**Kick-off: battery-powered crop-spraying drone**

Growers and spray contractors need to treat small, wet or steep plots where a tractor can't go. We will sell them a radio-controlled multirotor sprayer through farm dealers, 200 a year.

**What it must do**
- Carry 5 kg of liquid as its rated load, in a tank that holds 7 litres.
- Take off at no more than 18 kg with the rated load.
- Fly for 15 minutes from a take-off at rated load.
- Spray 0.2 to 0.4 L/min in total, in drops of 50 to 100 microns, over a swath of at least 3.5 m.
- Leave no more than 50 mL in a level tank when the spray runs dry, and let the user drain that.
- Stay under control and land if any one rotor stops.
- Survive a touchdown at 0.5 m/s with a full tank.

**Where it works**
- It takes off from farm tracks, so everything, turning blades included, must fit in a 2.6 m circle.
- It lives outdoors in sun and in its own chemical mist.
- Users wear wet gloves. They change batteries without tools, and a dealer must be able to replace a damaged arm with hand tools.

**What it must fit**
- Our dealers' chargers and spare packs are six-cell lithium polymer, 22.2 V, with XT90 plugs.

**Who makes it**
We have a general workshop with machining, sheet, tube, welding, printing and electronics assembly. Outside suppliers do castings, forgings, extrusions, rubber, and plastics by all the usual routes. None of them cuts carbon laminate.

The designer's answer:

**What the numbers ask of the rotors**

At 18 kg the rotors must lift 177 N in hover, and about twice that for climbs and gusts. The hard demand is flying on after one rotor stops. Six large rotors would fit the circle. But when one stops, the opposite one must idle to keep the machine level, and an idling rotor can't be turned down further to correct attitude. I choose eighteen 15 inch propellers, so one failure costs an eighteenth of the lift.

Their discs add up to 18 × 0.114 = 2.05 m². Hovering 180 N on that area takes 180 × √(180 / (2 × 1.225 × 2.05)) = 1,080 W in ideal air. I allow 1,900 W from the packs.

**Eighteen rotors on six arms**

Twelve straight arms from the hub to the outer ring would need about 10.2 m of tube. Six root tubes of 591 mm, each forking into two branches of 325 mm, need 7.4 m. An inner rotor sits on each root tube at 465 mm.

The fork angle follows from the blades. At 30 degrees a side, two outer motors 345 mm from the fork would stand 345 mm apart, less than the 381 mm propeller. At 55 degrees they stand 565 mm apart, and about 460 mm from the next arm's motor. That leaves about 79 mm between blade circles. The tips sweep a circle of about 2.36 m.

**Tubes, forks and hub**

With no carbon laminate to be had, the frame is black anodised 6061-T6: sawn tube and laser-cut sheet. This costs mass, so walls go where the moment is.

- Root tube, 22.2 × 1.2 mm. At 20 N a rotor, just above full thrust, the moment at the outer hub clamp is 20 × 185 + 40 × 673 = 30,600 N mm. Divided by 395 mm³, that is 77 MPa, against a yield near 275. Under the inner motor the pin holes lie top and bottom, so fatigue there has still to be worked out.
- Branch tube, same outside, 0.7 mm wall: 27 MPa at its outer fork clamp, pin holes deducted.
- Fork plates, 1.21 mm, above and below the tubes and 40 mm apart. While tight clamps keep them from sliding on each other, they act as the flanges of a deep beam and see about 6 MPa. Nylon creeps, so how long the clamps stay tight needs a test.

Split clamps hold every arm tube. There are 136 halves in a machine, 27,200 a year, which justifies moulds; they are glass-filled nylon. A pip in each saddle enters a hole in the tube, so grip doesn't depend on friction alone.

At the hub, each root tube lies between two upright cheeks, clamped at radii of 150 and 280 mm. The cheeks' tabs enter the hub plate below and a crown ring 87 mm above. The arm's moment becomes a push in the ring and a pull in the plate, and the space between houses the electronics.

**Motors and current**

Each 4010 outrunner drives its propeller directly. At 4,300 rpm, or 450 rad/s, and an assumed efficiency of 85%, hover asks 1,900 × 0.85 / (18 × 450) = 0.20 N m. That speed is for a half-empty tank; at take-off it is higher, and the torque a little lower. The motor is rated at 0.3, with 0.55 in peaks. Full thrust takes nearly twice the hover torque, so it is for short climbs and gusts only. Hover draws about 5 A a rotor and full thrust 13.3 A, where the flight controller limits it. As power rises with thrust to the 1.5, that is (13.3/5)^⅔ = 1.9 times hover thrust.

Four 6 Ah packs in parallel hold 4 × 22.2 × 6 = 533 Wh. Full thrust takes 60 A from each, under its 80 A fuse and 90 A plug. The fuses sit on the drone's side of the plugs, since a dealer's spare pack carries none.

The limit on thrust is there in case a pack drops out. Without it the rotors could draw 14 A each, 252 A in all, and the other three packs would carry 84 A each, above their fuses' rating. The flight controller therefore keeps all rotors together below 3 × 80 = 240 A, which costs at least 3% of full thrust. It measures no current, so the limit is set on a test stand with freshly charged packs, which draw the most, before the first flight.

Each rotor has its own 30 A plug at the hub. A single plug for an arm would stop three rotors if it failed, which is worse than the case in the brief. Each speed controller also has its own 25 A fuse, so a shorted controller doesn't take its neighbours down.

**Liquid in the middle, spray at the sides**

The tank hangs under the hub, so the balance hardly shifts as it empties. It is rotationally moulded in HDPE, 3 mm thick. Blow moulding would need a costlier kind of tool than 200 a year deserves, and welded sheet would put seams round the steps that clear the batteries. A sump drops through a window in the tray, with the outlet in one end and a drain plug in the other. The sump and a spigot on the tank's cover key tray, tank and hub together fore and aft, so that in this direction the four straps only pull.

Pressure nozzles fine enough for 100 micron drops clog easily at this flow. I use two spinning cups, about 1.33 m apart, hung from the two cross arms. At 10,000 rpm a 47 mm cup throws drops of about (3.8/ω) × √(σ/ρD): 92 microns for a wetted spray mix at 0.03 N/m. Flinging 0.2 L/min off the rim takes 0.0033 × 1,047 × 0.0235² = 0.0019 N m. With seal and air drag I allow 0.0025, against the motor's 0.004.

A peristaltic pump meters up to 0.4 L/min and closes the line when it stands. A 1 mm jet in each nozzle evens the flow between the heads.

**Legs without welds**

Welding would soften 6061-T6 at the knees, where bending is greatest. Each pair of legs is therefore one 12.7 × 1.6 mm tube, bent soft and then aged. Moulded tees join legs, braces and skids. The skids stand 350 mm apart.

**Wires and hoses**

Power leads run inside the root tubes to the speed controllers at the fork, and the outer motors' wires continue through the branches. The inner motor's wires are tied along the outside of the root tube. Rubber grommets cover the tube ends. Each spray hose is one unbroken length from its anti-drip valve to its nozzle, so no joint is hidden in an arm. Pressure joints near the hub lie under its plate, away from the electronics. The boards need varnish, because the hub is open to the mist. The satellite antenna with its compass sits behind the crown, away from the main currents.

**Building and mending**

Motors, forks and arms are built first, then the hub with its boards and deck. Each arm drops between its cheeks from above. The undercarriage takes the tray and tank, the frame goes on top, and straps close the stack. Spray heads, hoses, packs and propellers follow.

To change an arm, the dealer takes out four root bolts and unplugs its power and signal leads. A spray arm also needs its hose and disc lead released. Packs come out by hook-and-loop straps.

**Check against the brief**

- Rated load 5 kg, tank 7 L: met. Liquid shows on the strainer's floor at 7 litres.
- Take-off at 18 kg: missed, by estimate. The budget is 11 kg dry, which is 18 less a brim-full 7. My piece-by-piece estimate is about 13.4 kg with cables, so 18.4 kg at rated load. It must be weighed. At least 0.4 kg must come out of the frame. Root tubes with the branches' 0.7 mm wall would save 0.3 kg, at 124 MPa; the rest must come from the hub and fork plates, and the arms' stiffness then has to be worked out.
- 15 minutes: to be tested. Take-off power held throughout would use 1,900 × 0.25 = 475 of 533 Wh; the emptying tank helps, but the machine lands at 21 V, and the charge still in the packs then must be measured.
- Flow 0.2 to 0.4 L/min: the pump's rating just reaches the top. Flow follows its voltage, with no flow sensor, so both ends are to be tested.
- Drops of 50 to 100 microns: to be tested. Plain water, at 0.072 N/m, would give about 140, a miss: it needs a disc motor that turns above 14,200 rpm, or the buyer's word that only wetted mixes are sprayed.
- Swath: to be tested.
- Residue: estimated at 30 mL, to be tested; the drain plug lets out about half of that from a level tank, and tilting the machine toward the plug brings most of the rest.
- One rotor stopped: thrust suffices, as 16/18 × 1.9 = 1.7 times hover is left even with the opposite rotor idling; control is to be tested.
- Touchdown at 0.5 m/s: estimated limit 0.7 m/s, to be tested. The legs have no springs.
- 2.6 m circle: met, 2.36 m.
- Sun and mist: UV-stabilised HDPE and PP, and anodising, with the legs left plain; to be tested once tees and boards are protected too.
- 22.2 V packs with XT90 plugs, changed without tools: met for packs of 36 × 70 × 150 mm. A dealer's spare of that size goes in as it comes, because the fuses are in the drone. The buyer has yet to confirm the spares' size. Straps, plugs and filler cap are to be tried in wet gloves.
- Arm change with hand tools: met.

One weak spot remains: nothing stops a user from filling all 7 litres, which adds 2 kg to the take-off mass. The tank needs a 5 litre mark.

Open points, not yet in the model that follows:

- Lighter frame: it holds up release, as the brief asks for 18 kg.
- The tank's 5 litre mark, a UV-stabilised nylon for the tees, and the boards' varnish.
- Faster disc motors, unless the buyer confirms that only wetted mixes are sprayed.

design.py (build123d, millimetres) builds the pieces and their assembly, and ends with product, the parts list, where each made piece names the folder of its shop programs. Its other words: bodies: what moves as one, the first standing still; joins: how the copies of a body hold; joints: a tree, each at 0 in the pose drawn; cables: drawn only; order: each copy with the way it comes from, and how far; show: about six seconds of the product at work; carries: the load of its use; yearly: how many are made in a year; spec: the ratings, loads, sizes and flows of such a product; drives: what moves each axis; tools: tool points with their payload; balances: it walks, flies, swims or balances. Part 1 of 3:

FILE: design.py
"""Eighteen-rotor crop-spraying drone: six forked arms on an open hub, a 7 litre tank, two spinning-disc atomizers, skids."""

import functools
import math
from collections import defaultdict

from build123d import *


# ---- Stock and fasteners
PLATE, FORK_PLATE = 1.52, 1.21
M3, M3_CLEAR, M3_PITCH = 3, 3.4, 0.5
SPACER_D = 6
SHORT_SPACER, STRAP_POST, POST, DECK_POST = 6, 13, 15, 30
TIE_W, TIE_T = 3.6, 1.2
LEAD_D, HOSE_D = 2.4, 4  # silicone wire of 18 AWG; hose 4 x 3
DRAFT = 0.7  # of moulded bores, bosses and ears
SLOPE = math.tan(math.radians(DRAFT))

# ---- Arms; an arm's frame has x along its root tube, from the middle of the hub
ARMS = 6
ARM_Z = 486  # where the tubes' axes meet
DIHEDRAL = 2.5
TUBE_D = 22.225
ROOT_WALL, BRANCH_WALL = 1.2, 0.7
ROOT_START, ROOT_LENGTH = 140, 591
ROOT_CLAMPS = (150, 280)
INNER_MOTOR, DROP_AT, FORK_AT = 465, 655, 755
FORK_ANGLE = 55
BRANCH_START, BRANCH_LENGTH, OUTER_MOTOR = 28, 325, 345  # from the middle of the fork
FORK_ROOT_CLAMPS, FORK_BRANCH_CLAMPS = (30, 76), (38, 74)
FORK_LEG_W, FORK_LEG_END, FORK_WINDOW_D, FORK_WINDOW_AT = 40, 9, 30, -4
ROOT_TIES = (545, 600)
BUSH_L, BUSH_FLANGE, BUSH_BORE, BUSH_TIGHT, LEAD_PLAY, LEAD_HOLE_UP = 3.5, 1.2, 17.4, 0.4, 0.4, 5  # in the tubes' ends

# ---- Split clamps
CLAMP_W, CLAMP_H, FORK_CLAMP_H = 12, 13.5, 20
CLAMP_GAP = 0.6  # left between the halves, so that the bolts squeeze the tube
CLAMP_BOLT = 14.5  # each bolt from the tube's axis
PIP_D, PIP_H, PIP_HOLE = 2.9, 0.9, 3.1  # a pip in each saddle enters the tube, and pins it against sliding and twist
CLAMP_BOSS, CLAMP_WEB, CLAMP_DRAFT = (7.6, 7.2), 2.6, 1

# ---- Motor bracket
POST_AT = 14  # in x and in y
BRACKET_EAR = 4
FOOT_LONG, FOOT_WIDE = 20, 15
BUMPER_D, BUMPER_H = 13, 10
MOTOR_Z = CLAMP_H + PLATE + POST + PLATE

# ---- Outrunner motor 4010 and propeller
BELL_D, BELL_FROM, BELL_TO, BELL_TOP = 46.4, 5.5, 18, 19.5
MOTOR_BASE_D, MOTOR_BASE_H, MOTOR_PCD, MOTOR_H = 33, 5, 25, 25
STATOR_D, STATOR_FROM, STATOR_H, STATOR_BORE, TEETH, MAGNETS = 40, 6.6, 10, 13, 12, 14
SHAFT_D, SHAFT_TOP = 4, 47
BEARING_D, BEARING_W, BEARING_Z = 9, 4, (1.2, 13)  # 684ZZ
PROP_R, PROP_HUB_D, PROP_HUB_H, PROP_SCREWS = 190.5, 22, 3.5, 12
BLADE = [(6, 14, 0, 3), (13, 15, 0, 3), (22, 19, 12, 3.2), (36, 29, 22, 3.2), (56, 35, 22, 3), (85, 34, 15, 2.6),
         (120, 28, 10.5, 2.1), (155, 20, 8, 1.5), (178, 13, 7, 1.1), (PROP_R, 6, 6.5, 0.6)]  # radius, chord, angle, thickness
AEROFOIL = [(0, 0), (0.05, 0.36), (0.2, 0.66), (0.4, 0.72), (0.7, 0.5), (1, 0.04)], [(1, -0.08), (0.7, -0.12), (0.4, -0.28), (0.2, -0.36), (0.05, -0.26), (0, 0)]
PROP_ANGLES = [(50, 0, 10), (-10, 40, 120), (35, 75, 5), (45, 20, -55), (0, -5, 60), (15, 40, 0)]  # from x: inner, right and left rotor of each arm
ESC_L, ESC_W, ESC_T, ESC_END = 62, 23, 9, -22

# ---- Hub
HUB_Z = 472  # underside of the hub plate
HUB_TOP = HUB_Z + PLATE
CHEEK_H = 87  # between hub plate and crown
HUB_CORNER, CROWN_CORNER = (178, 26), (134, 30)
HUB_WINDOW = [(90, 20), (104, 31), (124, 33), (152, 28)]  # half of one, about the line between two arms
HUB_VENTS, FRONT_WINDOW, FRONT_WINDOW_Y = [(44, 20), (85, 32)], (44, 36), -106  # radius and diameter of the holes on each arm's line
CROWN_OPENING, CROWN_OPENING_R = (107, 28), 115  # at an arm, and between two; the deck lifts out through it
GUARD_EYE, GUARD_W, GUARD_BOLT_R = 54, 10, 123
CHEEK_INNER, CHEEK_NOSE = 108, 290
CHEEK_BACK = [(CHEEK_NOSE, 4), (CHEEK_NOSE, 46), (212, 45), (178, 67), (132, CHEEK_H)]
CHEEK_WINDOWS = [[(115, 42), (142, 42), (142, 75), (130, 80), (115, 80)], [(149, 42), (197, 42), (197, 46), (174, 61), (149, 72)]]
CHEEK_HOLES, CHEEK_HOLE_D = (126, 176, 202, 228, 254), 18
TAB_L, TAB_PLAY, TAB_LEAD, LOWER_TABS, UPPER_TAB = 16, 0.25, 0.5, (121, 162), 121
BLOCK, BLOCK_R, BLOCK_THREAD, BLOCK_DRILL = 7.938, 116, 5.5, 8  # square bar between the two cheeks of an arm
COLUMN_D, COLUMN_AT, COLUMN_THREAD, COLUMN_DRILL = 6.35, (120, 23), 7, 10
DECK_FLAT, DECK_SPOKE, DECK_WINDOW_D, DECK_POST_R, DECK_POST_ANGLES = 50, 26, 30, 78, (30, 150, 270)
DECK_Z = HUB_TOP + DECK_POST
DECK_TOP = DECK_Z + PLATE
CROWN_Z = HUB_TOP + CHEEK_H
CROWN_TOP = CROWN_Z + PLATE

# ---- Electrics
POWER_BOARD_FLAT, POWER_BOARD_T, POWER_BOARD_HOLE_R, BOARD_HOLE = 56, 2, 57, 3.2
POWER_BOARD_Z = HUB_TOP + SHORT_SPACER
XT30_W, XT30_H, XT30_PITCH, SOCKET_FROM, SOCKET_L, PLUG_L = 10.2, 5.2, 5, 47, 12, 12  # Amass XT30PW
SOCKET_PINS, XT30_PIN, SOCKET_NOSE, PLUG_WALL = SOCKET_FROM - 2, 1.8, 7, 1
PLUG_LANES = (0, 11, -11)  # one plug for each rotor of an arm
LEAD_FUSE_D, LEAD_FUSE_L, LEAD_FUSE_R, LEAD_FUSE_UP, LEAD_FUSE_PITCH = 4.4, 14, 98, 19, 5.5
BATTERY_PAD_R, BATTERY_PAD_HOLE, XT90_PITCH, AUX_R, SENSE_AT = 40, 4.4, 11, 40, (14, 24)
PACKS = {(1, -1): -30, (-1, -1): -150, (1, 1): 30, (-1, 1): 150}  # each pack's side and end, and the angle of its inlet
XT90_L, XT90_W, XT90_H, XT90_SLOPE = 18, 21, 10.5, 45
XT90_AT, FUSE_AT = {-1: (159, -178, 342), 1: (150, 200, 360)}, {-1: (191, -144, 408, 54), 1: (184, 156, 417, 42)}  # at the near end and at the far one; a fuse rises toward the hub by the last angle
SPRAY_BOARD, SPRAY_BOARD_T, SPRAY_BOARD_HOLES, SPRAY_BOARD_Y = (80, 48), 1.6, (72, 40), 113
SPRAY_PLUGS = {"left disc": (-22.5, 19), "supply": (-7.5, 19), "pump": (7.5, 19), "right disc": (22.5, 19), "control": (16, -19)}
CONTROLLER, CONTROLLER_Y, DAMPER_D, DAMPER_H = (54, 40, 15), -4, 10, 8
CONTROLLER_BANK, CONTROLLER_BANK_Y = (40, 12, 3), 10
EXPANDER, EXPANDER_Y, OUTPUT_PITCH = (50, 20, 9), -8, 2.54
RECEIVER, RECEIVER_Y = (24, 40, 11), -51
GPS_D, GPS_H, GPS_Y = 54, 11, 220  # behind the crown, clear of the main current and open to the sky
GPS_BOLTS, GPS_LEG_W, GPS_SEAT_D = (26, 119), 12, 34
REGULATOR, REGULATOR_AT = (27, 16, 27), (4, -142)
BATTERY, BATTERY_FROM, BATTERY_Y = (36, 150, 70), 6, 77  # two end to end on each shelf
BATTERY_STRAP_W, BATTERY_STRAP_T, BATTERY_STRAP_Y = 20, 1.5, (40, 122)
BATTERY_MAT = (32, 270, 2)
BATTERY_LEAD_D, LEAD_TIE_R, SLEEVE_L, SLEEVE_T = 5, 159.5, 26, 1
SLEEVE_BORE = 2 * BATTERY_LEAD_D + 0.4
LEAD_TIE_WEB = SLEEVE_BORE + 2 * SLEEVE_T
FUSE, FUSE_CORNER = (54, 14, 12), 3  # in the drone's red lead from each pack's plug

# ---- Landing gear
LEG_D, LEG_WALL, HOOP_WALL = 12.7, 1.2, 1.6
HOOP_Z, HOOP_Y, HOOP_R, LEG_SPLAY = 292, 72, 35, 7
TEE_D, TEE_RUN, TEE_STEM, TEE_FLOOR, TEE_PLAY = 17.5, 22, 26, 8, 0.2
TEE_BOLT, TEE_SEAT_D, TEE_SEATS = 18, 7, 18  # up the stem; the seats of head and nut, and the width over them
SKID_X, SKID_Z = 175, TEE_D / 2
SKID_FRONT, SKID_STRAIGHT, SKID_R, SKID_RISE, SKID_TIP = -185, 370, 40, 28, 28  # as much flat behind the middle as before it
BRACE_UP = 169  # along the leg from the skid
HOOP_HALF = SKID_X - (HOOP_Z - SKID_Z) * math.tan(math.radians(LEG_SPLAY))  # to the corner that the bend cuts off
HOOP_TANGENT = HOOP_R * math.tan(math.radians(45 - LEG_SPLAY / 2))
LEG_STRAIGHT = (HOOP_Z - SKID_Z) / math.cos(math.radians(LEG_SPLAY)) - HOOP_TANGENT - TEE_FLOOR
SADDLE_X, SADDLE_W, SADDLE_BOLT, SADDLE_WALL, SADDLE_EAR, SADDLE_GAP, SADDLE_FLARE = 15, 20, 13, 2.4, 3, 0.4, 4

# ---- Tray and straps
TRAY_Z, TRAY_T = HOOP_Z + LEG_D / 2, 1.9
TRAY_TOP = TRAY_Z + TRAY_T
TRAY_X, TRAY_Y, TONGUE_X, TONGUE_Y, TRAY_WINDOW = 114, 79, 38, 93, (150, 84)
WING_X, WING_L, WING_Y, WING_DROOP, WING_GAP_Y, WING_GAP_L = 122, 48, 74, 3, 22, 28
WING_END, WING_WINDOW = 139, (24, 50)
LUG_X, LUG_W, LUG_L, LUG_ANGLE, LUG_RELIEF = 108.5, 30, 12, 74, 4
PUMP_Y, PUMP_UP, PUMP_TAB, PUMP_SHELF, PUMP_SCREWS, PUMP_MOTOR_D = 128, 27, (50, 62), 60, 49, 32
PUMP_HEAD_D, PUMP_HEAD_H, PUMP_FLANGE, PUMP_MOTOR_L, PUMP_PORT = 44, 24, 5, 62, (13, 12, 38)
STRAP_X, STRAP_W, STRAP_T, STRAP_R = 107, 12, 2.28, 2.5
STRAP_Y, STRAP_KNEE_Z, STRAP_LEAN = 104.5, 404, 12.5
STRAP_TOP_HOLE, STRAP_FOOT_HOLE, STRAP_END = 116, 60, 7
PAD, PAD_SQUEEZE, PAD_AT = (44, 20, 6), 1.6, (62, 54)  # closed-cell foam under the tank, close to the hoops
COVER_PAD, COVER_PAD_X = (20, 44, 5), 141  # the same foam on the cover, under the cheeks

# ---- Tank; heights from its floor
TANK_Z, TANK_WALL, TANK_EDGE = TRAY_TOP + PAD[2] - PAD_SQUEEZE, 3, 8
TANK_ROWS = [(0, 143, 70, 55), (100, 185, 102, 64), (124, 194, 104, 68), (146, 185, 100, 65)]  # height, half width, half depth, corner
TANK_CROWN = [(134, 184, 97, 64), (162, 167, 83, 55)]
TANK_ROOF = TANK_CROWN[-1][0]
BATTERY_BAY, BAY_EDGE, NECK_BLEND = [(109, 0), (129, 72)], 6, 8
PANEL, PANEL_TAPER, PANEL_FOOT, PANEL_Y, PANEL_LEAN, PANEL_EDGE = (50, 26), 5, 118, 106.5, 11, 3  # the raised facet in the middle of each shoulder
NECK_D, NECK_ROOT, NECK_AT, NECK_BEND, NECK_SLOPE, NECK_TOP, NECK_HOLE = 46, (48, -70), (63, -245), 43, 8, 146, 31
NECK_SWING = (-108, -204)  # between these the neck moves over to the right
SUMP_X, SUMP_Y, SUMP_WALL_H, SUMP_FLOOR_Y, SUMP_DEEP = 32, TRAY_WINDOW[1] / 2 - 1, 10, 12, 24  # it fills the tray's window fore and aft
SUMP_EDGE, SUMP_BLEND, OUTLET_Z, OUTLET_HOLE = 5, 2, -11, 8
BOSS_D, BOSS_H, BOSS_HOLE, BOSS_THREAD, BOSS_PITCH, BOSS_CLEAR, STUD_L = 16, 11, 12, 8, 1.25, 19, 15  # M8, for the drain plug and the vent valve
BOSS_SEAL, BOSS_SEAL_SQUEEZE, DRAIN_HEAD, VENT_BODY, BREATHER_AT = (14, 1.5), 0.3, (16, 6), (14, 20), (86, 68)
LID_T, LID_PLAY, LID_FROM = 2, 0.5, 147
SPIGOT_D, SPIGOT_H, SPIGOT_EDGE, SPIGOT_DRAFT, SPIGOT_PLAY = 48, 9, 2, 3, 0.5  # on the cover; with the sump it keys hub, tank and tray together
CAP_THREAD, CAP_PITCH = 42, 3  # M42 x 3
COLLAR_FLANGE, COLLAR_H, COLLAR_BORE, COLLAR_RELIEF = 3, 20, 28, (38, 4.5)
STRAINER_RIM, STRAINER_RIM_T, STRAINER_H = 32, 1, 28  # liquid shows on its floor at 7 litres
CAP_D, CAP_H, CAP_DEEP, CAP_RELIEF = 54, 21, 15, (43, 5)
CAP_FLUTES, FLUTE_D, FLUTE_DEEP = 16, 6.35, 1.2  # grip for wet gloves
GASKET_T, GASKET_SQUEEZE = 3, 1  # a liner of closed-cell polyethylene foam
BARB_FLANGE, BARB_D, BARB_L, BARB_BORE = (15, 3), 5.6, 12, 3  # for hose 7 x 5
HOSE_TEE_Y, HOSE_TEE_Z = 104, 4.5  # under the hub plate, behind the tank
VALVE_D, VALVE_L, VALVE_X = 2 * HOSE_TEE_Z, 12, 29
MAIN_HOSE_D, CLIP_W, CLIP_T, CLIP_FROM = 7, 5, 0.5, 2  # from the hose's end
SMALL_CLIP_D, SMALL_CLIP_W = 4.2, 2.5  # the thin hose swells to 4.3 on its barb

# ---- Atomizers; heights from the underside of the flange
DROP_D, DROP_WALL, DROP_ABOVE, DROP_LENGTH, DROP_TIES = 11.112, 1.6, 24, 264, (62, 175)
FLANGE_D, FLANGE_T, SKIRT_D, SKIRT_H = 56, 2.5, 37, 13
HOUSING_D, HOUSING_TOP_D, HOUSING_H, HOUSING_WALL = 33.2, 28.5, 44, 1.8
EAR_T, EAR_W, EAR_H, EAR_BOLT = 3, 12, 10, 5.5
HOUSING_SCREW_Y, HOUSING_BOSS_W, HOUSING_SCREW_L, HOUSING_PILOT, HOUSING_PILOT_L = 12.5, 5.4, 13, 1.7, 10.5
HOUSING_LEAD_Y, HOUSING_LEAD_HOLE, HOUSING_FLAT = -7.4, 3, 16.2
HOUSING_GASKET, HOUSING_SQUEEZE, MOTOR_PAD = (33, 14, 1.5), 0.3, (10, 4)
HOUSING_FOOT = FLANGE_T + HOUSING_GASKET[2] - HOUSING_SQUEEZE
DISC_MOTOR_Z, DISC_MOTOR_D, DISC_MOTOR_FLATS, DISC_MOTOR_L, DISC_SHAFT_D, DISC_SHAFT_L = 7, 24.2, 18.3, 30.8, 2, 14  # size 280
DISC_BOSS_D, DISC_BOSS_H, SEAL_H, DISC_FLAT, DISC_FLAT_L = 8, 2, 3, 0.5, 6
DISC_TAIL_H = 1.75
CUP_D, CUP_FOOT_D, CUP_TOP, CUP_H, CUP_WALL, CUP_FLOOR = 47, 22, -2, 19, 1.8, 2.5
CUP_GROOVES, GROOVE_DEEP, TOOTH_H, CUP_HUB, CUP_PLAY = 60, (0.3, 0.7), 0.8, (9, 2), 0.1  # grooves deepen from floor to rim
SPINDLE_D, SPINDLE_TOP, SPINDLE_PLAY, SPINDLE_THREAD, SPINDLE_DRILL = 6, 1.5, 0.02, 6.5, 7.5
SPINDLE_FLATS, SPINDLE_FLAT_L = 5, 2.5  # they key the cup
SET_SCREW, SET_SCREW_PITCH, SET_SCREW_Z = 2, 0.4, -4  # M2, on the flat of the motor's shaft
SPINDLE_BORE = SPINDLE_TOP - DISC_MOTOR_Z + DISC_SHAFT_L
SPINDLE_L = SPINDLE_TOP - CUP_TOP + CUP_H - CUP_FLOOR
NOZZLE_R, NOZZLE_LEAN, NOZZLE_SEAT, NOZZLE_BOSS = 19.5, 30, 8, 7.6
NOZZLE_D, NOZZLE_L, NOZZLE_TIP, NOZZLE_BARB, NOZZLE_BORE = 6.2, 18, 8, (3.4, 6), 2.4
NOZZLE_BEAD, NOZZLE_JET = (3.9, 3), (1, 9)  # the jet throttles each head, so that both get the same flow in a bank
NOZZLE_HOLE, NOZZLE_GRIP, NOZZLE_TIGHT, NOZZLE_SPOUT = 4, 4, 0.08, 3  # pushed in
NOZZLE_RING_D, NOZZLE_RING_W, NOZZLE_RINGS = 3.6, 0.7, (-3.2, -1.8)  # grooves that the plastic closes into

LOW = (Align.CENTER, Align.CENTER, Align.MIN)
HIGH = (Align.CENTER, Align.CENTER, Align.MAX)
SIDES = (1, -1)
FLIP = Rot(180, 0, 0)


def sin(degrees):
    return math.sin(math.radians(degrees))


def cos(degrees):
    return math.cos(math.radians(degrees))


def polar(radius, degrees):
    return radius * cos(degrees), radius * sin(degrees)


def turned(point, degrees):
    return point[0] * cos(degrees) - point[1] * sin(degrees), point[0] * sin(degrees) + point[1] * cos(degrees)


def rounded_polygon(points, radius):
    with BuildSketch(mode=Mode.PRIVATE) as outline:
        area = sum(a[0] * b[1] - a[1] * b[0] for a, b in zip(points, [*points[1:], points[0]]))
        Polygon(*(points if area > 0 else points[::-1]), align=None)
        if radius:
            fillet(outline.vertices(), radius)
    return outline.sketch


def mirrored_outline(half):
    return [*[(x, -y) for x, y in half], *half[::-1]]


def star(corner):
    """Two corners at the end of each arm."""
    return [turned((corner[0], side * corner[1]), 360 / ARMS * k) for k in range(ARMS) for side in (-1, 1)]


def revolved(profile):
    """A turned body from its half section (radius, z)."""
    with BuildPart() as body:
        with BuildSketch(Plane.XZ):
            add(rounded_polygon(profile, 0))
        revolve(axis=Axis.Z)
    return body.part


def tube(diameter, wall, length):
    with BuildPart() as stock:
        with BuildSketch(Plane.YZ):
            Circle(diameter / 2)
            Circle(diameter / 2 - wall, mode=Mode.SUBTRACT)
        extrude(amount=length)
    return stock.part


# ================================================================ Hub
COLUMN_SPOTS = star(COLUMN_AT)
DECK_POST_SPOTS = [polar(DECK_POST_R, a) for a in DECK_POST_ANGLES]
POWER_BOARD_SPOTS = [polar(POWER_BOARD_HOLE_R, 30 + 60 * k) for k in range(ARMS)]
SPRAY_BOARD_SPOTS = [(sx * SPRAY_BOARD_HOLES[1] / 2, SPRAY_BOARD_Y + sy * SPRAY_BOARD_HOLES[0] / 2) for sx in SIDES for sy in SIDES]
STRAP_SPOTS = [(sx * STRAP_X, sy * STRAP_TOP_HOLE) for sx in SIDES for sy in SIDES]
HOSE_TEE_SCREW = (0, HOSE_TEE_Y - 9)
GUARD_SPOTS = [polar(GUARD_BOLT_R, 360 / ARMS * (k + 0.5)) for k in range(ARMS)]
BLOCK_SPOTS = [polar(BLOCK_R, 360 / ARMS * k) for k in range(ARMS)]
GPS_SPOTS = [(side * GPS_BOLTS[0], GPS_BOLTS[1]) for side in SIDES]
LEAD_TIE_FRAMES = [Rot(0, 0, angle) * Pos(LEAD_TIE_R, 0) for angle in PACKS.values()]
VALVE_FRAMES = [Pos(side * VALVE_X, HOSE_TEE_Y) for side in SIDES]


def make_hub_plate():
    with BuildPart() as plate:
        with BuildSketch():
            add(rounded_polygon(star(HUB_CORNER), 12))
            Circle((SPIGOT_D + SPIGOT_PLAY) / 2, mode=Mode.SUBTRACT)
            for radius, diameter in HUB_VENTS:
                with PolarLocations(radius, ARMS):
                    Circle(diameter / 2, mode=Mode.SUBTRACT)
            for angle in PACKS.values():
                add(rounded_polygon([turned(p, angle) for p in mirrored_outline(HUB_WINDOW)], 6), mode=Mode.SUBTRACT)
            with Locations((0, FRONT_WINDOW_Y)):
                RectangleRounded(*FRONT_WINDOW, 8, mode=Mode.SUBTRACT)
            with PolarLocations(0, ARMS):
                with Locations(*[(r, side * (CLAMP_H + PLATE / 2)) for r in LOWER_TABS for side in SIDES]):
                    Rectangle(TAB_L + TAB_PLAY, PLATE + TAB_PLAY, mode=Mode.SUBTRACT)
            for frames, web in ((LEAD_TIE_FRAMES, LEAD_TIE_WEB), (VALVE_FRAMES, VALVE_D)):
                with Locations(*frames):
                    with GridLocations(0, web + 2, 1, 2):
                        RectangleRounded(TIE_W + 1.4, 2, 0.5, mode=Mode.SUBTRACT)
            with Locations(*COLUMN_SPOTS, *BLOCK_SPOTS, *DECK_POST_SPOTS, *POWER_BOARD_SPOTS, *SPRAY_BOARD_SPOTS, *STRAP_SPOTS, HOSE_TEE_SCREW):
                Circle(M3_CLEAR / 2, mode=Mode.SUBTRACT)
        extrude(amount=PLATE)
    return plate.part


def make_crown_plate():
    """The ring that the cheeks' upper tabs thrust against."""
    sixth = [*mirrored_outline([CROWN_OPENING]), polar(CROWN_OPENING_R, 180 / ARMS)]
    with BuildPart() as plate:
        with BuildSketch():
            add(rounded_polygon(star(CROWN_CORNER), 8))
            add(rounded_polygon([turned(p, 360 / ARMS * k) for k in range(ARMS) for p in sixth], 20), mode=Mode.SUBTRACT)
            with PolarLocations(0, ARMS):
                with Locations(*[(UPPER_TAB, side * (CLAMP_H + PLATE / 2)) for side in SIDES]):
                    Rectangle(TAB_L + TAB_PLAY, PLATE + TAB_PLAY, mode=Mode.SUBTRACT)
            with Locations(*COLUMN_SPOTS, *GUARD_SPOTS, *GPS_SPOTS):
                Circle(M3_CLEAR / 2, mode=Mode.SUBTRACT)
        extrude(amount=PLATE)
    return plate.part


def make_crown_guard():
    """Spans the crown's opening; its spokes lie between the arms, and leave a way to each arm's plugs."""
    with BuildPart() as plate:
        with BuildSketch() as outline:
            RegularPolygon(GUARD_EYE + GUARD_W, ARMS, rotation=180 / ARMS)
            with PolarLocations(GUARD_BOLT_R / 2, ARMS, 180 / ARMS):
                SlotCenterToCenter(GUARD_BOLT_R, GUARD_W)
            fillet(outline.vertices().filter_by(lambda v: math.hypot(v.X, v.Y) < GUARD_EYE + GUARD_W), 8)
            add(rounded_polygon([polar(GUARD_EYE, 360 / ARMS * (k + 0.5)) for k in range(ARMS)], 8), mode=Mode.SUBTRACT)
            with Locations(*GUARD_SPOTS):
                Circle(M3_CLEAR / 2, mode=Mode.SUBTRACT)
        extrude(amount=PLATE)
    return plate.part


def make_antenna_bracket():
    """Two legs from the crown to the antenna's seat."""
    with BuildPart() as plate:
        with BuildSketch():
            for x, y in GPS_SPOTS:
                SlotCenterPoint((x / 2, (y + GPS_Y) / 2), (x, y), GPS_LEG_W)
            with Locations((0, GPS_Y)):
                Circle(GPS_SEAT_D / 2)
            with Locations(*GPS_SPOTS, (0, GPS_Y)):
                Circle(M3_CLEAR / 2, mode=Mode.SUBTRACT)
        extrude(amount=PLATE)
    return plate.part


def make_cheek():
    """One of the two upright plates that hold a root tube; x is the radius, y the height over the hub plate."""
    on_arm = Pos(0, ARM_Z - HUB_TOP) * Rot(0, 0, DIHEDRAL)
    with BuildPart() as plate:
        with BuildSketch() as outline:
            Polygon((CHEEK_INNER, 0), (HUB_CORNER[0] + 12, 0), *CHEEK_BACK, (CHEEK_INNER, CHEEK_H), align=None)
            fillet(outline.vertices().filter_by(lambda v: v.X == CHEEK_NOSE), 6)
            fillet(outline.vertices().filter_by(lambda v: CHEEK_BACK[3][0] - 1 < v.X < CHEEK_BACK[2][0] + 1 and v.Y > 1), 40)
            with Locations(*[Pos(r, 0) * Rot(0, 0, -90) for r in LOWER_TABS], Pos(UPPER_TAB, CHEEK_H) * Rot(0, 0, 90)):
                Polygon(*mirrored_outline([(0, TAB_L / 2), (PLATE, TAB_L / 2), (PLATE + TAB_LEAD, TAB_L / 2 - TAB_LEAD)]), align=None)
            for window in CHEEK_WINDOWS:
                add(rounded_polygon(window, 2), mode=Mode.SUBTRACT)
            with Locations(*[on_arm * Pos(r, 0) for r in CHEEK_HOLES]):
                Circle(CHEEK_HOLE_D / 2, mode=Mode.SUBTRACT)
            with Locations(*[on_arm * Pos(r, side * CLAMP_BOLT) for r in ROOT_CLAMPS for side in SIDES], Pos(BLOCK_R, BLOCK / 2)):
                Circle(M3_CLEAR / 2, mode=Mode.SUBTRACT)
        extrude(amount=PLATE)
    return plate.part


def make_cheek_block():
    """Pairs two cheeks, and holds them down on the hub plate; it lies along x."""
    with BuildPart() as block:
        Box(2 * CLAMP_H, BLOCK, BLOCK)
        with Locations(*[Pos(side * CLAMP_H, 0) * Rot(0, side * 90, 0) for side in SIDES]):
            Cylinder(M3 / 2, BLOCK_THREAD, align=HIGH, mode=Mode.SUBTRACT)
            Cylinder((M3 - M3_PITCH) / 2, BLOCK_DRILL, align=HIGH, mode=Mode.SUBTRACT)
        Hole(M3 / 2)
    return block.part


def make_column():
    with BuildPart() as column:
        Cylinder(COLUMN_D / 2, CHEEK_H, align=LOW)
        with Locations(FLIP, Pos(0, 0, CHEEK_H)):
            Cylinder(M3 / 2, COLUMN_THREAD, align=HIGH, mode=Mode.SUBTRACT)
            Cylinder((M3 - M3_PITCH) / 2, COLUMN_DRILL, align=HIGH, mode=Mode.SUBTRACT)
    return column.part


def make_deck():
    """Three spokes between the arms: the arm plugs lie open from above."""
    with BuildPart() as plate:
        with BuildSketch():
            RegularPolygon(DECK_FLAT, ARMS, major_radius=False, rotation=180 / ARMS)
            with Locations(*[Rot(0, 0, angle) * Pos((DECK_POST_R - 6) / 2, 0) for angle in DECK_POST_ANGLES]):
                SlotCenterToCenter(DECK_POST_R - 6, DECK_SPOKE)
            with Locations((0, CONTROLLER_Y)):
                Circle(DECK_WINDOW_D / 2, mode=Mode.SUBTRACT)
            with Locations(*DECK_POST_SPOTS):
                Circle(M3_CLEAR / 2, mode=Mode.SUBTRACT)
        extrude(amount=PLATE)
    return plate.part


def make_power_board():
    with BuildPart() as board:
        with BuildSketch():
            RegularPolygon(POWER_BOARD_FLAT, ARMS, major_radius=False, rotation=30)
            with Locations(*POWER_BOARD_SPOTS):
                Circle(BOARD_HOLE / 2, mode=Mode.SUBTRACT)
            with PolarLocations(SOCKET_PINS, ARMS):
                with Locations(*[(0, lane + pole * XT30_PITCH / 2) for lane in PLUG_LANES for pole in SIDES]):
                    Circle(XT30_PIN / 2, mode=Mode.SUBTRACT)
            with Locations(*[Rot(0, 0, angle) * Pos(BATTERY_PAD_R, 0) for angle in PACKS.values()]):
                with GridLocations(0, XT90_PITCH, 1, 2):
                    Circle(BATTERY_PAD_HOLE / 2, mode=Mode.SUBTRACT)
        extrude(amount=POWER_BOARD_T)
    return board.part


def make_spray_board():
    with BuildPart() as board:
        with BuildSketch():
            Rectangle(*SPRAY_BOARD)
            with GridLocations(*SPRAY_BOARD_HOLES, 2, 2):
                Circle(BOARD_HOLE / 2, mode=Mode.SUBTRACT)
        extrude(amount=SPRAY_BOARD_T)
    return board.part


# ================================================================ Arms
# The holes for the clamps' pips, from the tube's inner end: upright ones, then level ones
ROOT_HOLES = [r - ROOT_START for r in (INNER_MOTOR, *[FORK_AT - s for s in FORK_ROOT_CLAMPS])], [r - ROOT_START for r in (*ROOT_CLAMPS, DROP_AT)]
BRANCH_HOLES = [s - BRANCH_START for s in (*FORK_BRANCH_CLAMPS, OUTER_MOTOR)], []


def arm_tube(wall, length, holes):
    upright, level = holes
    with BuildPart() as pipe:
        add(tube(TUBE_D, wall, length))
        with Locations(*[Pos(x, 0) for x in upright], *[Pos(x, 0) * Rot(90, 0, 0) for x in level]):
            Cylinder(PIP_HOLE / 2, 2 * TUBE_D, mode=Mode.SUBTRACT)
    return pipe.part


def make_root_tube():
    return arm_tube(ROOT_WALL, ROOT_LENGTH, ROOT_HOLES)


def make_branch_tube():
    return arm_tube(BRANCH_WALL, BRANCH_LENGTH, BRANCH_HOLES)


CLAMP_SPOTS = [(0, side * CLAMP_BOLT) for side in SIDES]


def tube_insert(wall, bore):
    """A flanged rubber piece in a tube's end; the tube lies at -z."""
    seat = (TUBE_D + BUSH_TIGHT) / 2 - wall
    return revolved([(BUSH_BORE / 2, -BUSH_L), (seat - 0.4, -BUSH_L), (seat, 0.8 - BUSH_L), (seat, 0), (TUBE_D / 2 - 0.1, 0), (TUBE_D / 2 - 0.1, BUSH_FLANGE), (bore / 2, BUSH_FLANGE), (bore / 2, 0), (BUSH_BORE / 2, -0.5)])


def make_root_grommet():
    return tube_insert(ROOT_WALL, BUSH_BORE)


def make_branch_grommet():
    closed = tube_insert(BRANCH_WALL, 0)
    with BuildPart() as grommet:
        add(closed)
        with BuildSketch():
            with Locations((-LEAD_HOLE_UP, 0)):
                SlotOverall(3 * LEAD_D + LEAD_PLAY, LEAD_D + LEAD_PLAY, rotation=90)  # a motor's three wires, side by side
        extrude(amount=BUSH_FLANGE, both=True, mode=Mode.SUBTRACT)
    return grommet.part


def clamp_pin(height):
    """The room for a bolt, widening toward the split."""
    return revolved([(0, 0), (M3_CLEAR / 2 + height * math.tan(math.radians(CLAMP_DRAFT)), 0), (M3_CLEAR / 2, height), (0, height)])


def drafted(outline, height):
    """A clamp's outline, from the split face up to height."""
    split_face = Plane.XY.offset(CLAMP_GAP / 2)
    with BuildPart() as prism:
        extrude(split_face * outline, height - CLAMP_GAP / 2)
        draft(prism.faces().filter_by(Axis.Z, reverse=True), split_face, CLAMP_DRAFT)
    return prism.part


def clamp_half(height):
    """Half of a split clamp on a tube along x: a saddle, two bolt bosses and the web between them."""
    saddle, boss, web = [drafted(outline, height) for outline in (Rectangle(CLAMP_W, 2 * CLAMP_H + 2), RectangleRounded(*CLAMP_BOSS, 2), Rectangle(CLAMP_WEB, 2 * CLAMP_BOLT))]
    pin = clamp_pin(height)
    with BuildPart() as half:
        add(saddle)
        Cylinder(CLAMP_H - 0.1, 2 * CLAMP_W, rotation=(0, 90, 0), mode=Mode.INTERSECT)
        with Locations(*CLAMP_SPOTS):
            add(boss)
        add(web)
        Cylinder(TUBE_D / 2, 2 * CLAMP_W, rotation=(0, 90, 0), mode=Mode.SUBTRACT)
        with Locations((0, 0, TUBE_D / 2 - PIP_H)):
            Cone(PIP_D / 2 - 0.05, PIP_D / 2, PIP_H + 0.2, align=LOW)
        with Locations(*CLAMP_SPOTS):
            add(pin, mode=Mode.SUBTRACT)
    return half.part


def make_clamp_half():
    return clamp_half(CLAMP_H)


def make_fork_clamp_half():
    return clamp_half(FORK_CLAMP_H)


FORK_LEGS = [(180, FORK_ROOT_CLAMPS), (FORK_ANGLE, FORK_BRANCH_CLAMPS), (-FORK_ANGLE, FORK_BRANCH_CLAMPS)]
FORK_CLAMPS = [Rot(0, 0, angle) * Pos(s, 0) for angle, places in FORK_LEGS for s in places]


def make_fork_plate():
    half_w = FORK_LEG_W / 2
    tail, reach = FORK_ROOT_CLAMPS[1] + FORK_LEG_END, FORK_BRANCH_CLAMPS[1] + FORK_LEG_END
    half = [(-tail, half_w), (-FORK_ROOT_CLAMPS[0] + 4, half_w), turned((reach, half_w), FORK_ANGLE), turned((reach, -half_w), FORK_ANGLE), (44, 18)]
    with BuildPart() as plate:
        with BuildSketch():
            add(rounded_polygon(mirrored_outline(half), 5))
            with Locations((FORK_WINDOW_AT, 0)):
                Circle(FORK_WINDOW_D / 2, mode=Mode.SUBTRACT)  # way for leads and hose
            with Locations(*[polar(sum(FORK_BRANCH_CLAMPS) / 2, side * FORK_ANGLE) for side in SIDES]):
                Circle(11, mode=Mode.SUBTRACT)
            with Locations((27, 0)):
                Circle(9, mode=Mode.SUBTRACT)
            with Locations(*[clamp * Pos(0, side * CLAMP_BOLT) for clamp in FORK_CLAMPS for side in SIDES]):
                Circle(M3_CLEAR / 2, mode=Mode.SUBTRACT)
        extrude(amount=FORK_PLATE)
    return plate.part


POST_SPOTS = [(sx * POST_AT, sy * POST_AT) for sx in SIDES for sy in SIDES]
MOTOR_SCREW_SPOTS = [polar(MOTOR_PCD / 2, 90 * k) for k in range(4)]
PROP_SPOTS = [(side * PROP_SCREWS / 2, 0) for side in SIDES]


def make_bracket_plate():
    size = 2 * (POST_AT + BRACKET_EAR)
    with BuildPart() as plate:
        with BuildSketch():
            RectangleRounded(size, size + 2, BRACKET_EAR)
            with Locations((9.5, 0), (-9.5, 0)):
                RectangleRounded(10, 17, 3, mode=Mode.SUBTRACT)
            with Locations(*POST_SPOTS, *CLAMP_SPOTS):
                Circle(M3_CLEAR / 2, mode=Mode.SUBTRACT)
        extrude(amount=PLATE)
    return plate.part


def make_motor_plate():
    size = 2 * (POST_AT + BRACKET_EAR)
    with BuildPart() as plate:
        with BuildSketch():
            RectangleRounded(size, size, BRACKET_EAR)
            Circle(7, mode=Mode.SUBTRACT)  # clears the shaft's circlip
            with Locations(*POST_SPOTS, *MOTOR_SCREW_SPOTS):
                Circle(M3_CLEAR / 2, mode=Mode.SUBTRACT)
        extrude(amount=PLATE)
    return plate.part


def make_foot_plate():
    half = [(-FOOT_WIDE, 4), (-5, FOOT_LONG), (5, FOOT_LONG), (FOOT_WIDE, 4)]
    with BuildPart() as plate:
        with BuildSketch():
            add(rounded_polygon(mirrored_outline(half), 4))
            with Locations(*CLAMP_SPOTS):
                Circle(M3_CLEAR / 2, mode=Mode.SUBTRACT)
        extrude(amount=PLATE)
    return plate.part


def make_propeller_plate():
    with BuildPart() as plate:
        with BuildSketch():
            SlotOverall(PROP_HUB_D - 1, 11)
            Circle(SHAFT_D / 2 + 0.2, mode=Mode.SUBTRACT)
            with Locations(*PROP_SPOTS):
                Circle(M3_CLEAR / 2, mode=Mode.SUBTRACT)
        extrude(amount=PLATE)
    return plate.part


def make_bumper():
    with BuildPart() as bumper:
        Cylinder(BUMPER_D / 2, BUMPER_H, align=HIGH)
        fillet(bumper.edges().group_by(Axis.Z)[0], 1)
    return bumper.part


# ---- Bought rotor units
def make_motor_base():
    tube_r, seat_r, top = STATOR_BORE / 2, BEARING_D / 2, BEARING_Z[1] + BEARING_W
    with BuildPart() as base:
        add(revolved([(seat_r, 0), (MOTOR_BASE_D / 2, 0), (MOTOR_BASE_D / 2, 2), (STATOR_D / 2, MOTOR_BASE_H), (tube_r, MOTOR_BASE_H), (tube_r, top), (seat_r, top),
                      (seat_r, BEARING_Z[1]), (seat_r - 0.8, BEARING_Z[1]), (seat_r - 0.8, BEARING_Z[0] + BEARING_W), (seat_r, BEARING_Z[0] + BEARING_W)]))
        with PolarLocations(MOTOR_PCD / 2 - 1, 4, 45):
            Cylinder(3.5, MOTOR_BASE_H, align=LOW, mode=Mode.SUBTRACT)  # air and drain holes
        with Locations(*MOTOR_SCREW_SPOTS):
            Cylinder(M3 / 2, MOTOR_BASE_H, align=LOW, mode=Mode.SUBTRACT)
    return base.part


def make_motor_stator():
    with BuildPart() as stator:
        with BuildSketch(Plane.XY.offset(STATOR_FROM)):
            Circle(STATOR_D / 2)
            Circle(STATOR_D / 2 - 1.2, mode=Mode.SUBTRACT)
            with PolarLocations(STATOR_D / 2, TEETH, 180 / TEETH):
                Rectangle(5, 2, mode=Mode.SUBTRACT)
            Circle(STATOR_BORE / 2 + 4.5)
            Circle(STATOR_BORE / 2, mode=Mode.SUBTRACT)
        extrude(amount=STATOR_H)
        with Locations((0, 0, STATOR_FROM + STATOR_H / 2)):
            with PolarLocations(STATOR_D / 2 - 5.2, TEETH):
                Box(8.8, 5.2, STATOR_H + 2)  # one coil on each tooth
    return stator.part


def make_motor_bearing():
    with BuildPart() as bearing:
        Cylinder(BEARING_D / 2, BEARING_W, align=LOW)
        Hole(SHAFT_D / 2 + 0.02)
    return bearing.part


def make_motor_bell():
    ring_r, magnet_t = BELL_D / 2 - 1.2, 1.8
    with BuildPart() as bell:
        add(revolved([(0, 0.3), (SHAFT_D / 2 + 1, 0.3), (SHAFT_D / 2 + 1, BEARING_Z[0] - 0.1), (SHAFT_D / 2, BEARING_Z[0] - 0.1), (SHAFT_D / 2, BEARING_Z[1] + BEARING_W + 0.1),
                      (SHAFT_D / 2 + 1, BEARING_Z[1] + BEARING_W + 0.1), (SHAFT_D / 2 + 1, BELL_TO), (ring_r, BELL_TO), (ring_r, BELL_FROM), (BELL_D / 2, BELL_FROM), (BELL_D / 2, BELL_TO),
                      (BELL_D / 2 - 3, BELL_TOP), (SHAFT_D / 2, BELL_TOP), (SHAFT_D / 2, SHAFT_TOP - 0.4), (SHAFT_D / 2 - 0.4, SHAFT_TOP), (0, SHAFT_TOP)]))
        with Locations((0, 0, STATOR_FROM + STATOR_H / 2)):
            with PolarLocations(STATOR_D / 2 + 0.3 + magnet_t / 2, MAGNETS):
                Box(magnet_t, 6.5, STATOR_H)
        with Locations((0, 0, BELL_TO)):
            with PolarLocations(16.5, 6, 30):
                Cylinder(3.2, BELL_TOP - BELL_TO, align=LOW, mode=Mode.SUBTRACT)  # cooling holes
    return bell.part


def make_motor_hub():
    with BuildPart() as hub:
        add(revolved([(SHAFT_D / 2, BELL_TOP), (13, BELL_TOP), (9, BELL_TOP + 2.5), (9, MOTOR_H), (SHAFT_D / 2, MOTOR_H)]))
        with Locations(*[(x, y, MOTOR_H) for x, y in PROP_SPOTS]):
            Hole(M3 / 2)
    return hub.part


def propeller(hand):
    """hand 1 lifts when it turns anticlockwise, seen from above."""
    with BuildPart() as blade:
        for radius, chord, angle, thick in BLADE:
            with BuildSketch(Plane.YZ.offset(radius)):
                with BuildLine():
                    back, belly = [[(hand * u, v + PROP_HUB_H / 2 - 0.5) for u, v in (turned(((0.45 - c) * chord, t * thick), angle) for c, t in side)] for side in AEROFOIL]
                    Spline(*belly, *back[1:])
                    Line(back[-1], belly[0])
                make_face()
        loft()
    with BuildPart() as prop:
        Cylinder(PROP_HUB_D / 2, PROP_HUB_H, align=LOW)
        with PolarLocations(0, 2):
            add(blade.part)
        Hole(SHAFT_D / 2 + 0.02)
        with Locations(*PROP_SPOTS):
            Hole(M3 / 2 + 0.1)
    return prop.part


def make_propeller_ccw():
    return propeller(1)


def make_propeller_cw():
    return propeller(-1)


def rounded_case(size, corner, edge=0):
    with BuildPart() as case:
        with BuildSketch():
            RectangleRounded(size[0], size[1], corner)
        extrude(amount=size[2])
        if edge:
            fillet(case.edges().group_by(Axis.Z)[-1], edge)
    return case.part


def make_speed_controller():
    with BuildPart() as esc:
        with BuildSketch(Plane.YZ.offset(-ESC_L / 2)):
            RectangleRounded(ESC_W, ESC_T, 2, align=(Align.CENTER, Align.MIN))
        extrude(amount=ESC_L)
    return esc.part


def cable_tie(bundle, head):
    """A tie drawn round circles (x, y, radius), listed anticlockwise; its axis is z and its head sits at (x, y, angle)."""
    def loop(grow):
        rings = [(Vector(x, y), r + grow) for x, y, r in bundle]
        runs = []
        for (a, ra), (b, rb) in zip(rings, [*rings[1:], rings[0]]):
            along = (b - a).normalized()
            lean = (ra - rb) / (b - a).length
            out = along * lean + Vector(along.Y, -along.X) * math.sqrt(1 - lean ** 2)
            runs.append((a + out * ra, b + out * rb))
        with BuildSketch(mode=Mode.PRIVATE) as face:
            with BuildLine():
                for (start, end), (following, _) in zip(runs, [*runs[1:], runs[0]]):
                    Line(start, end)
                    TangentArc(end, following, tangent=end - start)
            make_face()
        return face.sketch

    with BuildPart() as tie:
        with BuildSketch():
            add(loop(TIE_T))
            with Locations(Pos(head[0], head[1]) * Rot(0, 0, head[2])):
                Rectangle(4, 5, align=(Align.MIN, Align.CENTER))
            add(loop(0), mode=Mode.SUBTRACT)
        extrude(amount=TIE_W / 2, both=True)
    return tie.part


ESC_SIDE = CLAMP_BOLT + CLAMP_BOSS[1] / 2
FORK_TOP = FORK_CLAMP_H + FORK_PLATE


def make_fork_tie():
    right = [(FORK_LEG_W / 2 - 0.2, -FORK_TOP + 0.2, 0.3), (ESC_SIDE + ESC_T - 2, -ESC_W / 2 + 2, 2), (ESC_SIDE + ESC_T - 2, ESC_W / 2 - 2, 2), (ESC_W / 2 - 2, FORK_TOP + ESC_T - 2, 2)]
    return cable_tie([*right, *[(-x, y, r) for x, y, r in right[::-1]]], (0, -FORK_TOP - 0.3, -90))


def make_arm_tie():
    return cable_tie([(0, 0, TUBE_D / 2), *[(side * LEAD_D, (TUBE_D + LEAD_D) / 2, LEAD_D / 2 + 0.1) for side in SIDES]], (0, -TUBE_D / 2, -90))


DROP_HOSE_X, DROP_LEAD_Y = (DROP_D + HOSE_D) / 2 + 0.1, -(DROP_D + LEAD_D) / 2 - 0.1


def make_drop_tie():
    return cable_tie([(0, 0, DROP_D / 2), (0, DROP_LEAD_Y, LEAD_D / 2 + 0.1), (DROP_HOSE_X, 0, HOSE_D / 2 + 0.1)], (0, DROP_D / 2, 90))


# ---- Bought electrics
def xt_section(width, height, inset=0):
    """Two corners are cut off, as a key."""
    y, low, high, key = width / 2 - inset, inset, height - inset, height / 3 - inset / 2
    return rounded_polygon([(y, low), (y, high), (key - y, high), (-y, high - key), (-y, low + key), (key - y, low)], 0)


def xt_plug(length, width, height):
    """A keyed two-pole housing along x."""
    with BuildPart() as plug:
        extrude(Plane.YZ * xt_section(width, height), length)
        with Locations((length / 2, 0, height)):
            with GridLocations(3, 0, 3, 1):
                Box(1.2, width / 2, 1, mode=Mode.SUBTRACT)  # finger grooves
    return plug.part


def make_arm_socket():
    with BuildPart() as socket:
        add(xt_plug(SOCKET_L, XT30_W, XT30_H))
        extrude(Plane.YZ.offset(SOCKET_L) * xt_section(XT30_W, XT30_H, PLUG_WALL), SOCKET_NOSE)
    return socket.part


def make_arm_plug():
    with BuildPart() as plug:
        add(xt_plug(PLUG_L, XT30_W, XT30_H))
        extrude(Plane.YZ * xt_section(XT30_W, XT30_H, PLUG_WALL), SOCKET_NOSE, mode=Mode.SUBTRACT)
    return plug.part


def make_battery_plug():
    return xt_plug(XT90_L, XT90_W, XT90_H)


def make_lead_fuse():
    with BuildPart() as fuse:
        Cylinder(LEAD_FUSE_D / 2, LEAD_FUSE_L, rotation=(0, 90, 0))
        chamfer(fuse.edges().filter_by(GeomType.CIRCLE), 0.8)
    return fuse.part


def make_flight_controller():
    with BuildPart() as unit:
        add(rounded_case(CONTROLLER, 4, 1.5))
        with Locations((0, CONTROLLER_BANK_Y, CONTROLLER[2])):
            Box(*CONTROLLER_BANK, align=LOW)  # bank of output and input sockets
    return unit.part


def make_output_expander():
    return rounded_case(EXPANDER, 2, 1)


def make_damper():
    return revolved([(0, 0), (DAMPER_D / 2, 0), (DAMPER_D / 2, 1.5), (DAMPER_D / 2 - 1.2, DAMPER_H / 2), (DAMPER_D / 2, DAMPER_H - 1.5), (DAMPER_D / 2, DAMPER_H), (0, DAMPER_H)])


def make_receiver():
    return rounded_case(RECEIVER, 2, 1)


def make_satellite_antenna():
    with BuildPart() as unit:
        Cylinder(GPS_D / 2, GPS_H, align=LOW)
        fillet(unit.edges().group_by(Axis.Z)[-1], 4)
        Cylinder(M3 / 2, 6, align=HIGH)  # stud
    return unit.part


def make_regulator():
    with BuildPart() as unit:
        add(rounded_case(REGULATOR, 1.5))
        with Locations((0, -REGULATOR[1] / 2, 0)):
            with GridLocations(7, 0, 3, 1):
                Box(2, 8, REGULATOR[2], align=LOW, mode=Mode.SUBTRACT)  # between the fins
    return unit.part


def make_battery():
    with BuildPart() as pack:
        Box(*BATTERY, align=LOW)
        fillet(pack.edges(), 3)
    return pack.part


def make_battery_mat():
    return rounded_case(BATTERY_MAT, 4)


SLEEVE_R, SLEEVE_LANE = BATTERY_LEAD_D / 2 + SLEEVE_T, (SLEEVE_BORE - BATTERY_LEAD_D) / 2


def make_lead_sleeve():
    """Keeps both leads of a pack off the edges of the hub plate; it lies on z = 0, along x."""
    with BuildPart() as sleeve:
        with BuildSketch(Plane.YZ):
            with Locations((0, SLEEVE_R)):
                SlotOverall(LEAD_TIE_WEB, 2 * SLEEVE_R)
                SlotOverall(SLEEVE_BORE, BATTERY_LEAD_D, mode=Mode.SUBTRACT)
        extrude(amount=SLEEVE_L / 2, both=True)
    return sleeve.part


def make_lead_tie():
    """Round a sleeve and the web between two slots of the hub plate."""
    right = [(LEAD_TIE_WEB / 2 - 0.1, 0.2 - PLATE, 0.3), (SLEEVE_LANE, SLEEVE_R, SLEEVE_R)]
    return cable_tie([*right, *[(-x, y, r) for x, y, r in right[::-1]]], (0, 2 * SLEEVE_R, 90))


def make_pack_fuse():
    with BuildPart() as fuse:
        with BuildSketch(Plane.YZ):
            RectangleRounded(*FUSE[1:], FUSE_CORNER, align=(Align.CENTER, Align.MIN))
        extrude(amount=FUSE[0] / 2, both=True)
    return fuse.part


def make_battery_strap():
    with BuildPart() as strap:
        with BuildSketch(Plane.XZ) as band:
            with Locations((0, -TRAY_T)):
                Rectangle(BATTERY[0], BATTERY[2] + BATTERY_MAT[2] + TRAY_T, align=(Align.CENTER, Align.MIN))
            fillet(band.vertices().group_by(Axis.Y)[-1], 3)
            inside = band.sketch_local
            offset(amount=BATTERY_STRAP_T)
            add(inside, mode=Mode.SUBTRACT)
        extrude(amount=BATTERY_STRAP_W / 2, both=True)
    return strap.part


# ================================================================ Landing gear, tray, straps
def make_hoop():
    """A pair of legs from one tube; the origin is the middle of its top."""
    foot = (SKID_X - TEE_FLOOR * sin(LEG_SPLAY), SKID_Z + TEE_FLOOR * cos(LEG_SPLAY) - HOOP_Z)
    with BuildPart() as hoop:
        with BuildLine(Plane.XZ) as path:
            FilletPolyline((-foot[0], foot[1]), (-HOOP_HALF, 0), (HOOP_HALF, 0), foot, radius=HOOP_R)
        with BuildSketch(Plane((foot[0], 0, foot[1]), z_dir=(-sin(LEG_SPLAY), 0, cos(LEG_SPLAY)))):
            Circle(LEG_D / 2)
            Circle(LEG_D / 2 - HOOP_WALL, mode=Mode.SUBTRACT)
        sweep(path=path.wire())
        with Locations(*[(side * (SKID_X - TEE_BOLT * sin(LEG_SPLAY)), 0, SKID_Z + TEE_BOLT * cos(LEG_SPLAY) - HOOP_Z) for side in SIDES]):
            Cylinder(M3_CLEAR / 2, 2 * LEG_D, rotation=(90, 0, 0), mode=Mode.SUBTRACT)
    return hoop.part

def make_skid():
    """Along y from its near end; the far end is turned up."""
    with BuildPart() as skid:
        with BuildLine(Plane.YZ) as path:
            straight = Line((0, 0), (SKID_STRAIGHT, 0))
            bend = CenterArc((SKID_STRAIGHT, SKID_R), SKID_R, -90, SKID_RISE)
            Line(bend @ 1, bend @ 1 + (bend % 1) * SKID_TIP)
        with BuildSketch(Plane.XZ):
            Circle(LEG_D / 2)
            Circle(LEG_D / 2 - LEG_WALL, mode=Mode.SUBTRACT)
        sweep(path=path.wire())
    return skid.part


BRACE_LENGTH = 2 * (HOOP_Y - TEE_FLOOR)
BRACE_HOLES = (TEE_BOLT - TEE_FLOOR, BRACE_LENGTH + TEE_FLOOR - TEE_BOLT)


def make_brace():
    with BuildPart() as brace:
        add(tube(LEG_D, LEG_WALL, BRACE_LENGTH))
        with Locations(*[(x, 0, 0) for x in BRACE_HOLES]):
            Cylinder(M3_CLEAR / 2, 2 * LEG_D, mode=Mode.SUBTRACT)
    return brace.part


def tee_socket(depth):
    """The room for a tube, from z = 0 to its mouth, which has a lead-in."""
    floor_r = (LEG_D + TEE_PLAY) / 2
    mouth_r = floor_r + (depth - 0.5) * SLOPE
    return revolved([(0, 0), (floor_r, 0), (mouth_r, depth - 0.5), (mouth_r + 0.5, depth), (0, depth)])


def make_tee():
    """The run lies along y, the blind socket points up."""
    half_run, socket = tee_socket(TEE_RUN / 2), tee_socket(TEE_STEM - TEE_FLOOR)
    with BuildPart() as fitting:
        Cylinder(TEE_D / 2, TEE_RUN, rotation=(90, 0, 0))
        Cylinder(TEE_D / 2 - 0.2, TEE_STEM, align=LOW)
        with Locations((0, 0, TEE_BOLT)):
            Cylinder(TEE_SEAT_D / 2, TEE_SEATS, rotation=(90, 0, 0))
            Cylinder(M3_CLEAR / 2, TEE_RUN, rotation=(90, 0, 0), mode=Mode.SUBTRACT)
        with Locations(Rot(90, 0, 0), Rot(-90, 0, 0)):
            add(half_run, mode=Mode.SUBTRACT)
        with Locations((0, 0, TEE_FLOOR)):
            add(socket, mode=Mode.SUBTRACT)
    return fitting.part


def make_skid_plug():
    return revolved([(0, -8), (LEG_D / 2 - LEG_WALL - 0.6, -8), (LEG_D / 2 - LEG_WALL + 0.02, -7), (LEG_D / 2 - LEG_WALL + 0.02, 0), (LEG_D / 2, 0), (LEG_D / 2, 2), (LEG_D / 2 - 2, 3.5), (0, 3.5)])


SADDLE_TOP, SADDLE_END = LEG_D / 2 - SADDLE_GAP, SADDLE_BOLT + 4.5
SADDLE_EARS = [(0, side * SADDLE_BOLT) for side in SIDES]


def saddle_section(radius, length):
    """A U along x, whose sides open upward."""
    with BuildPart() as section:
        with BuildSketch(Plane.YZ):
            with BuildLine():
                bottom = CenterArc((0, 0), radius, 180 + SADDLE_FLARE, 180 - 2 * SADDLE_FLARE)
                left, right = bottom @ 0, bottom @ 1
                top_y = right.X + (SADDLE_TOP - right.Y) * math.tan(math.radians(SADDLE_FLARE))
                Polyline(right, (top_y, SADDLE_TOP), (-top_y, SADDLE_TOP), left)
            make_face()
        extrude(amount=length / 2, both=True)
    return section.part


def make_saddle():
    """Draws the hoop up against the tray; the hoop's axis is x, the ears lie at +z."""
    outside, groove = saddle_section(LEG_D / 2 + SADDLE_WALL, SADDLE_W), saddle_section(LEG_D / 2, SADDLE_W)
    with BuildPart() as saddle:
        with BuildSketch(Plane.XY.offset(SADDLE_TOP)):
            RectangleRounded(SADDLE_W, 2 * SADDLE_END, 3)
        extrude(amount=-2 * LEG_D, taper=1)
        with BuildPart(mode=Mode.INTERSECT):
            add(outside)
            with Locations((0, 0, SADDLE_TOP)):
                Box(SADDLE_W, 4 * SADDLE_BOLT, SADDLE_EAR, align=HIGH)
        add(groove, mode=Mode.SUBTRACT)
        with Locations(*SADDLE_EARS):
            Hole(M3_CLEAR / 2)
    return saddle.part


def make_saddle_plate():
    with BuildPart() as plate:
        with BuildSketch():
            RectangleRounded(2 * TONGUE_X - 8, 2 * SADDLE_BOLT + 12, 4)
            with GridLocations(2 * SADDLE_X, 2 * SADDLE_BOLT, 2, 2):
                Circle(M3_CLEAR / 2, mode=Mode.SUBTRACT)
        extrude(amount=PLATE)
    return plate.part


def past_bend(angle, radius, thick):
    """From the underside of a sheet at the start of a bend (x outward) to its underside at the end; positive folds up."""
    centre = thick + radius if angle > 0 else -radius
    return Pos(0, 0, centre) * Rot(0, -angle, 0) * Pos(0, 0, -centre)


def bend_zone(spans, angle, radius, thick):
    centre = thick + radius if angle > 0 else -radius
    with BuildPart() as zone:
        with BuildSketch(Plane.YZ):
            for y0, y1 in spans:
                with Locations((y0, 0)):
                    Rectangle(y1 - y0, thick, align=Align.MIN)
        revolve(axis=Axis((0, 0, centre), (0, -math.copysign(1, angle), 0)), revolution_arc=abs(angle))
    return zone.part


SADDLE_SPOTS = [(sx * SADDLE_X, sy * HOOP_Y + side * SADDLE_BOLT) for sx in SIDES for sy in SIDES for side in SIDES]
STRAP_FOOT_SPOTS = [(sx * STRAP_X, sy * STRAP_FOOT_HOLE) for sx in SIDES for sy in SIDES]
PUMP_ROOT_X = -2 * TRAY_T


def tray_floor():
    with BuildSketch(mode=Mode.PRIVATE) as floor:
        RectangleRounded(2 * TRAY_X, 2 * TRAY_Y, 5)
        RectangleRounded(2 * TONGUE_X, 2 * TONGUE_Y, 5)
        with Locations((PUMP_ROOT_X, 0)):
            Rectangle(PUMP_SHELF, PUMP_Y + PUMP_TAB[1] / 2, align=(Align.MAX, Align.MIN))
        Rectangle(2 * WING_X, 2 * WING_Y)
        with PolarLocations(WING_X, 2):
            Rectangle(2 * (WING_X - LUG_X), 2 * WING_GAP_Y, mode=Mode.SUBTRACT)
        with PolarLocations(LUG_X, 2):
            with GridLocations(0, LUG_W / 2 + WING_GAP_Y, 1, 2):
                Rectangle(2 * LUG_RELIEF, WING_GAP_Y - LUG_W / 2, mode=Mode.SUBTRACT)
        RectangleRounded(*TRAY_WINDOW, 14, mode=Mode.SUBTRACT)
        with Locations(*SADDLE_SPOTS, *STRAP_FOOT_SPOTS):
            Circle(M3_CLEAR / 2, mode=Mode.SUBTRACT)
    return floor.sketch


def tray_wing():
    middle = BATTERY_FROM + BATTERY[0] / 2
    with BuildSketch(mode=Mode.PRIVATE) as wing:
        RectangleRounded(WING_L, 2 * WING_END, 3, align=(Align.MIN, Align.CENTER))
        RectangleRounded(2 * WING_GAP_L, 2 * WING_GAP_Y, 6, mode=Mode.SUBTRACT)
        with Locations(*[(middle, end * y) for end in SIDES for y in BATTERY_STRAP_Y]):
            with GridLocations(BATTERY[0] + 2.6, 0, 2, 1):
                SlotOverall(BATTERY_STRAP_W + 4, 3, rotation=90, mode=Mode.SUBTRACT)
        with Locations(*[(middle, end * sum(BATTERY_STRAP_Y) / 2) for end in SIDES]):
            RectangleRounded(*WING_WINDOW, 8, mode=Mode.SUBTRACT)
    return wing.sketch


def tray_lug():
    with BuildSketch(mode=Mode.PRIVATE) as lug:
        Rectangle(LUG_L, LUG_W, align=(Align.MIN, Align.CENTER))
        fillet(lug.vertices().group_by(Axis.X)[-1], 4)
    return lug.sketch


def tray_pump_tab():
    with BuildSketch(mode=Mode.PRIVATE) as tab:
        Rectangle(*PUMP_TAB, align=(Align.MIN, Align.CENTER))
        fillet(tab.vertices().group_by(Axis.X)[-1], 16)
        with Locations((PUMP_UP, 0)):
            Circle(PUMP_MOTOR_D / 2 + 0.5, mode=Mode.SUBTRACT)
            with GridLocations(0, PUMP_SCREWS, 1, 2):
                Circle(M3_CLEAR / 2, mode=Mode.SUBTRACT)
    return tab.sketch


# Each flap: where its bend starts, the spans of the bend, its angle, its outline
TRAY_FLAPS = [*[(Rot(0, 0, a) * Pos(WING_X, 0), [(-WING_Y, -WING_GAP_Y), (WING_GAP_Y, WING_Y)], -WING_DROOP, tray_wing) for a in (0, 180)],
              *[(Rot(0, 0, a) * Pos(LUG_X, 0), [(-LUG_W / 2, LUG_W / 2)], LUG_ANGLE, tray_lug) for a in (0, 180)],
              (Pos(PUMP_ROOT_X, PUMP_Y), [(-PUMP_TAB[1] / 2, PUMP_TAB[1] / 2)], 90, tray_pump_tab)]
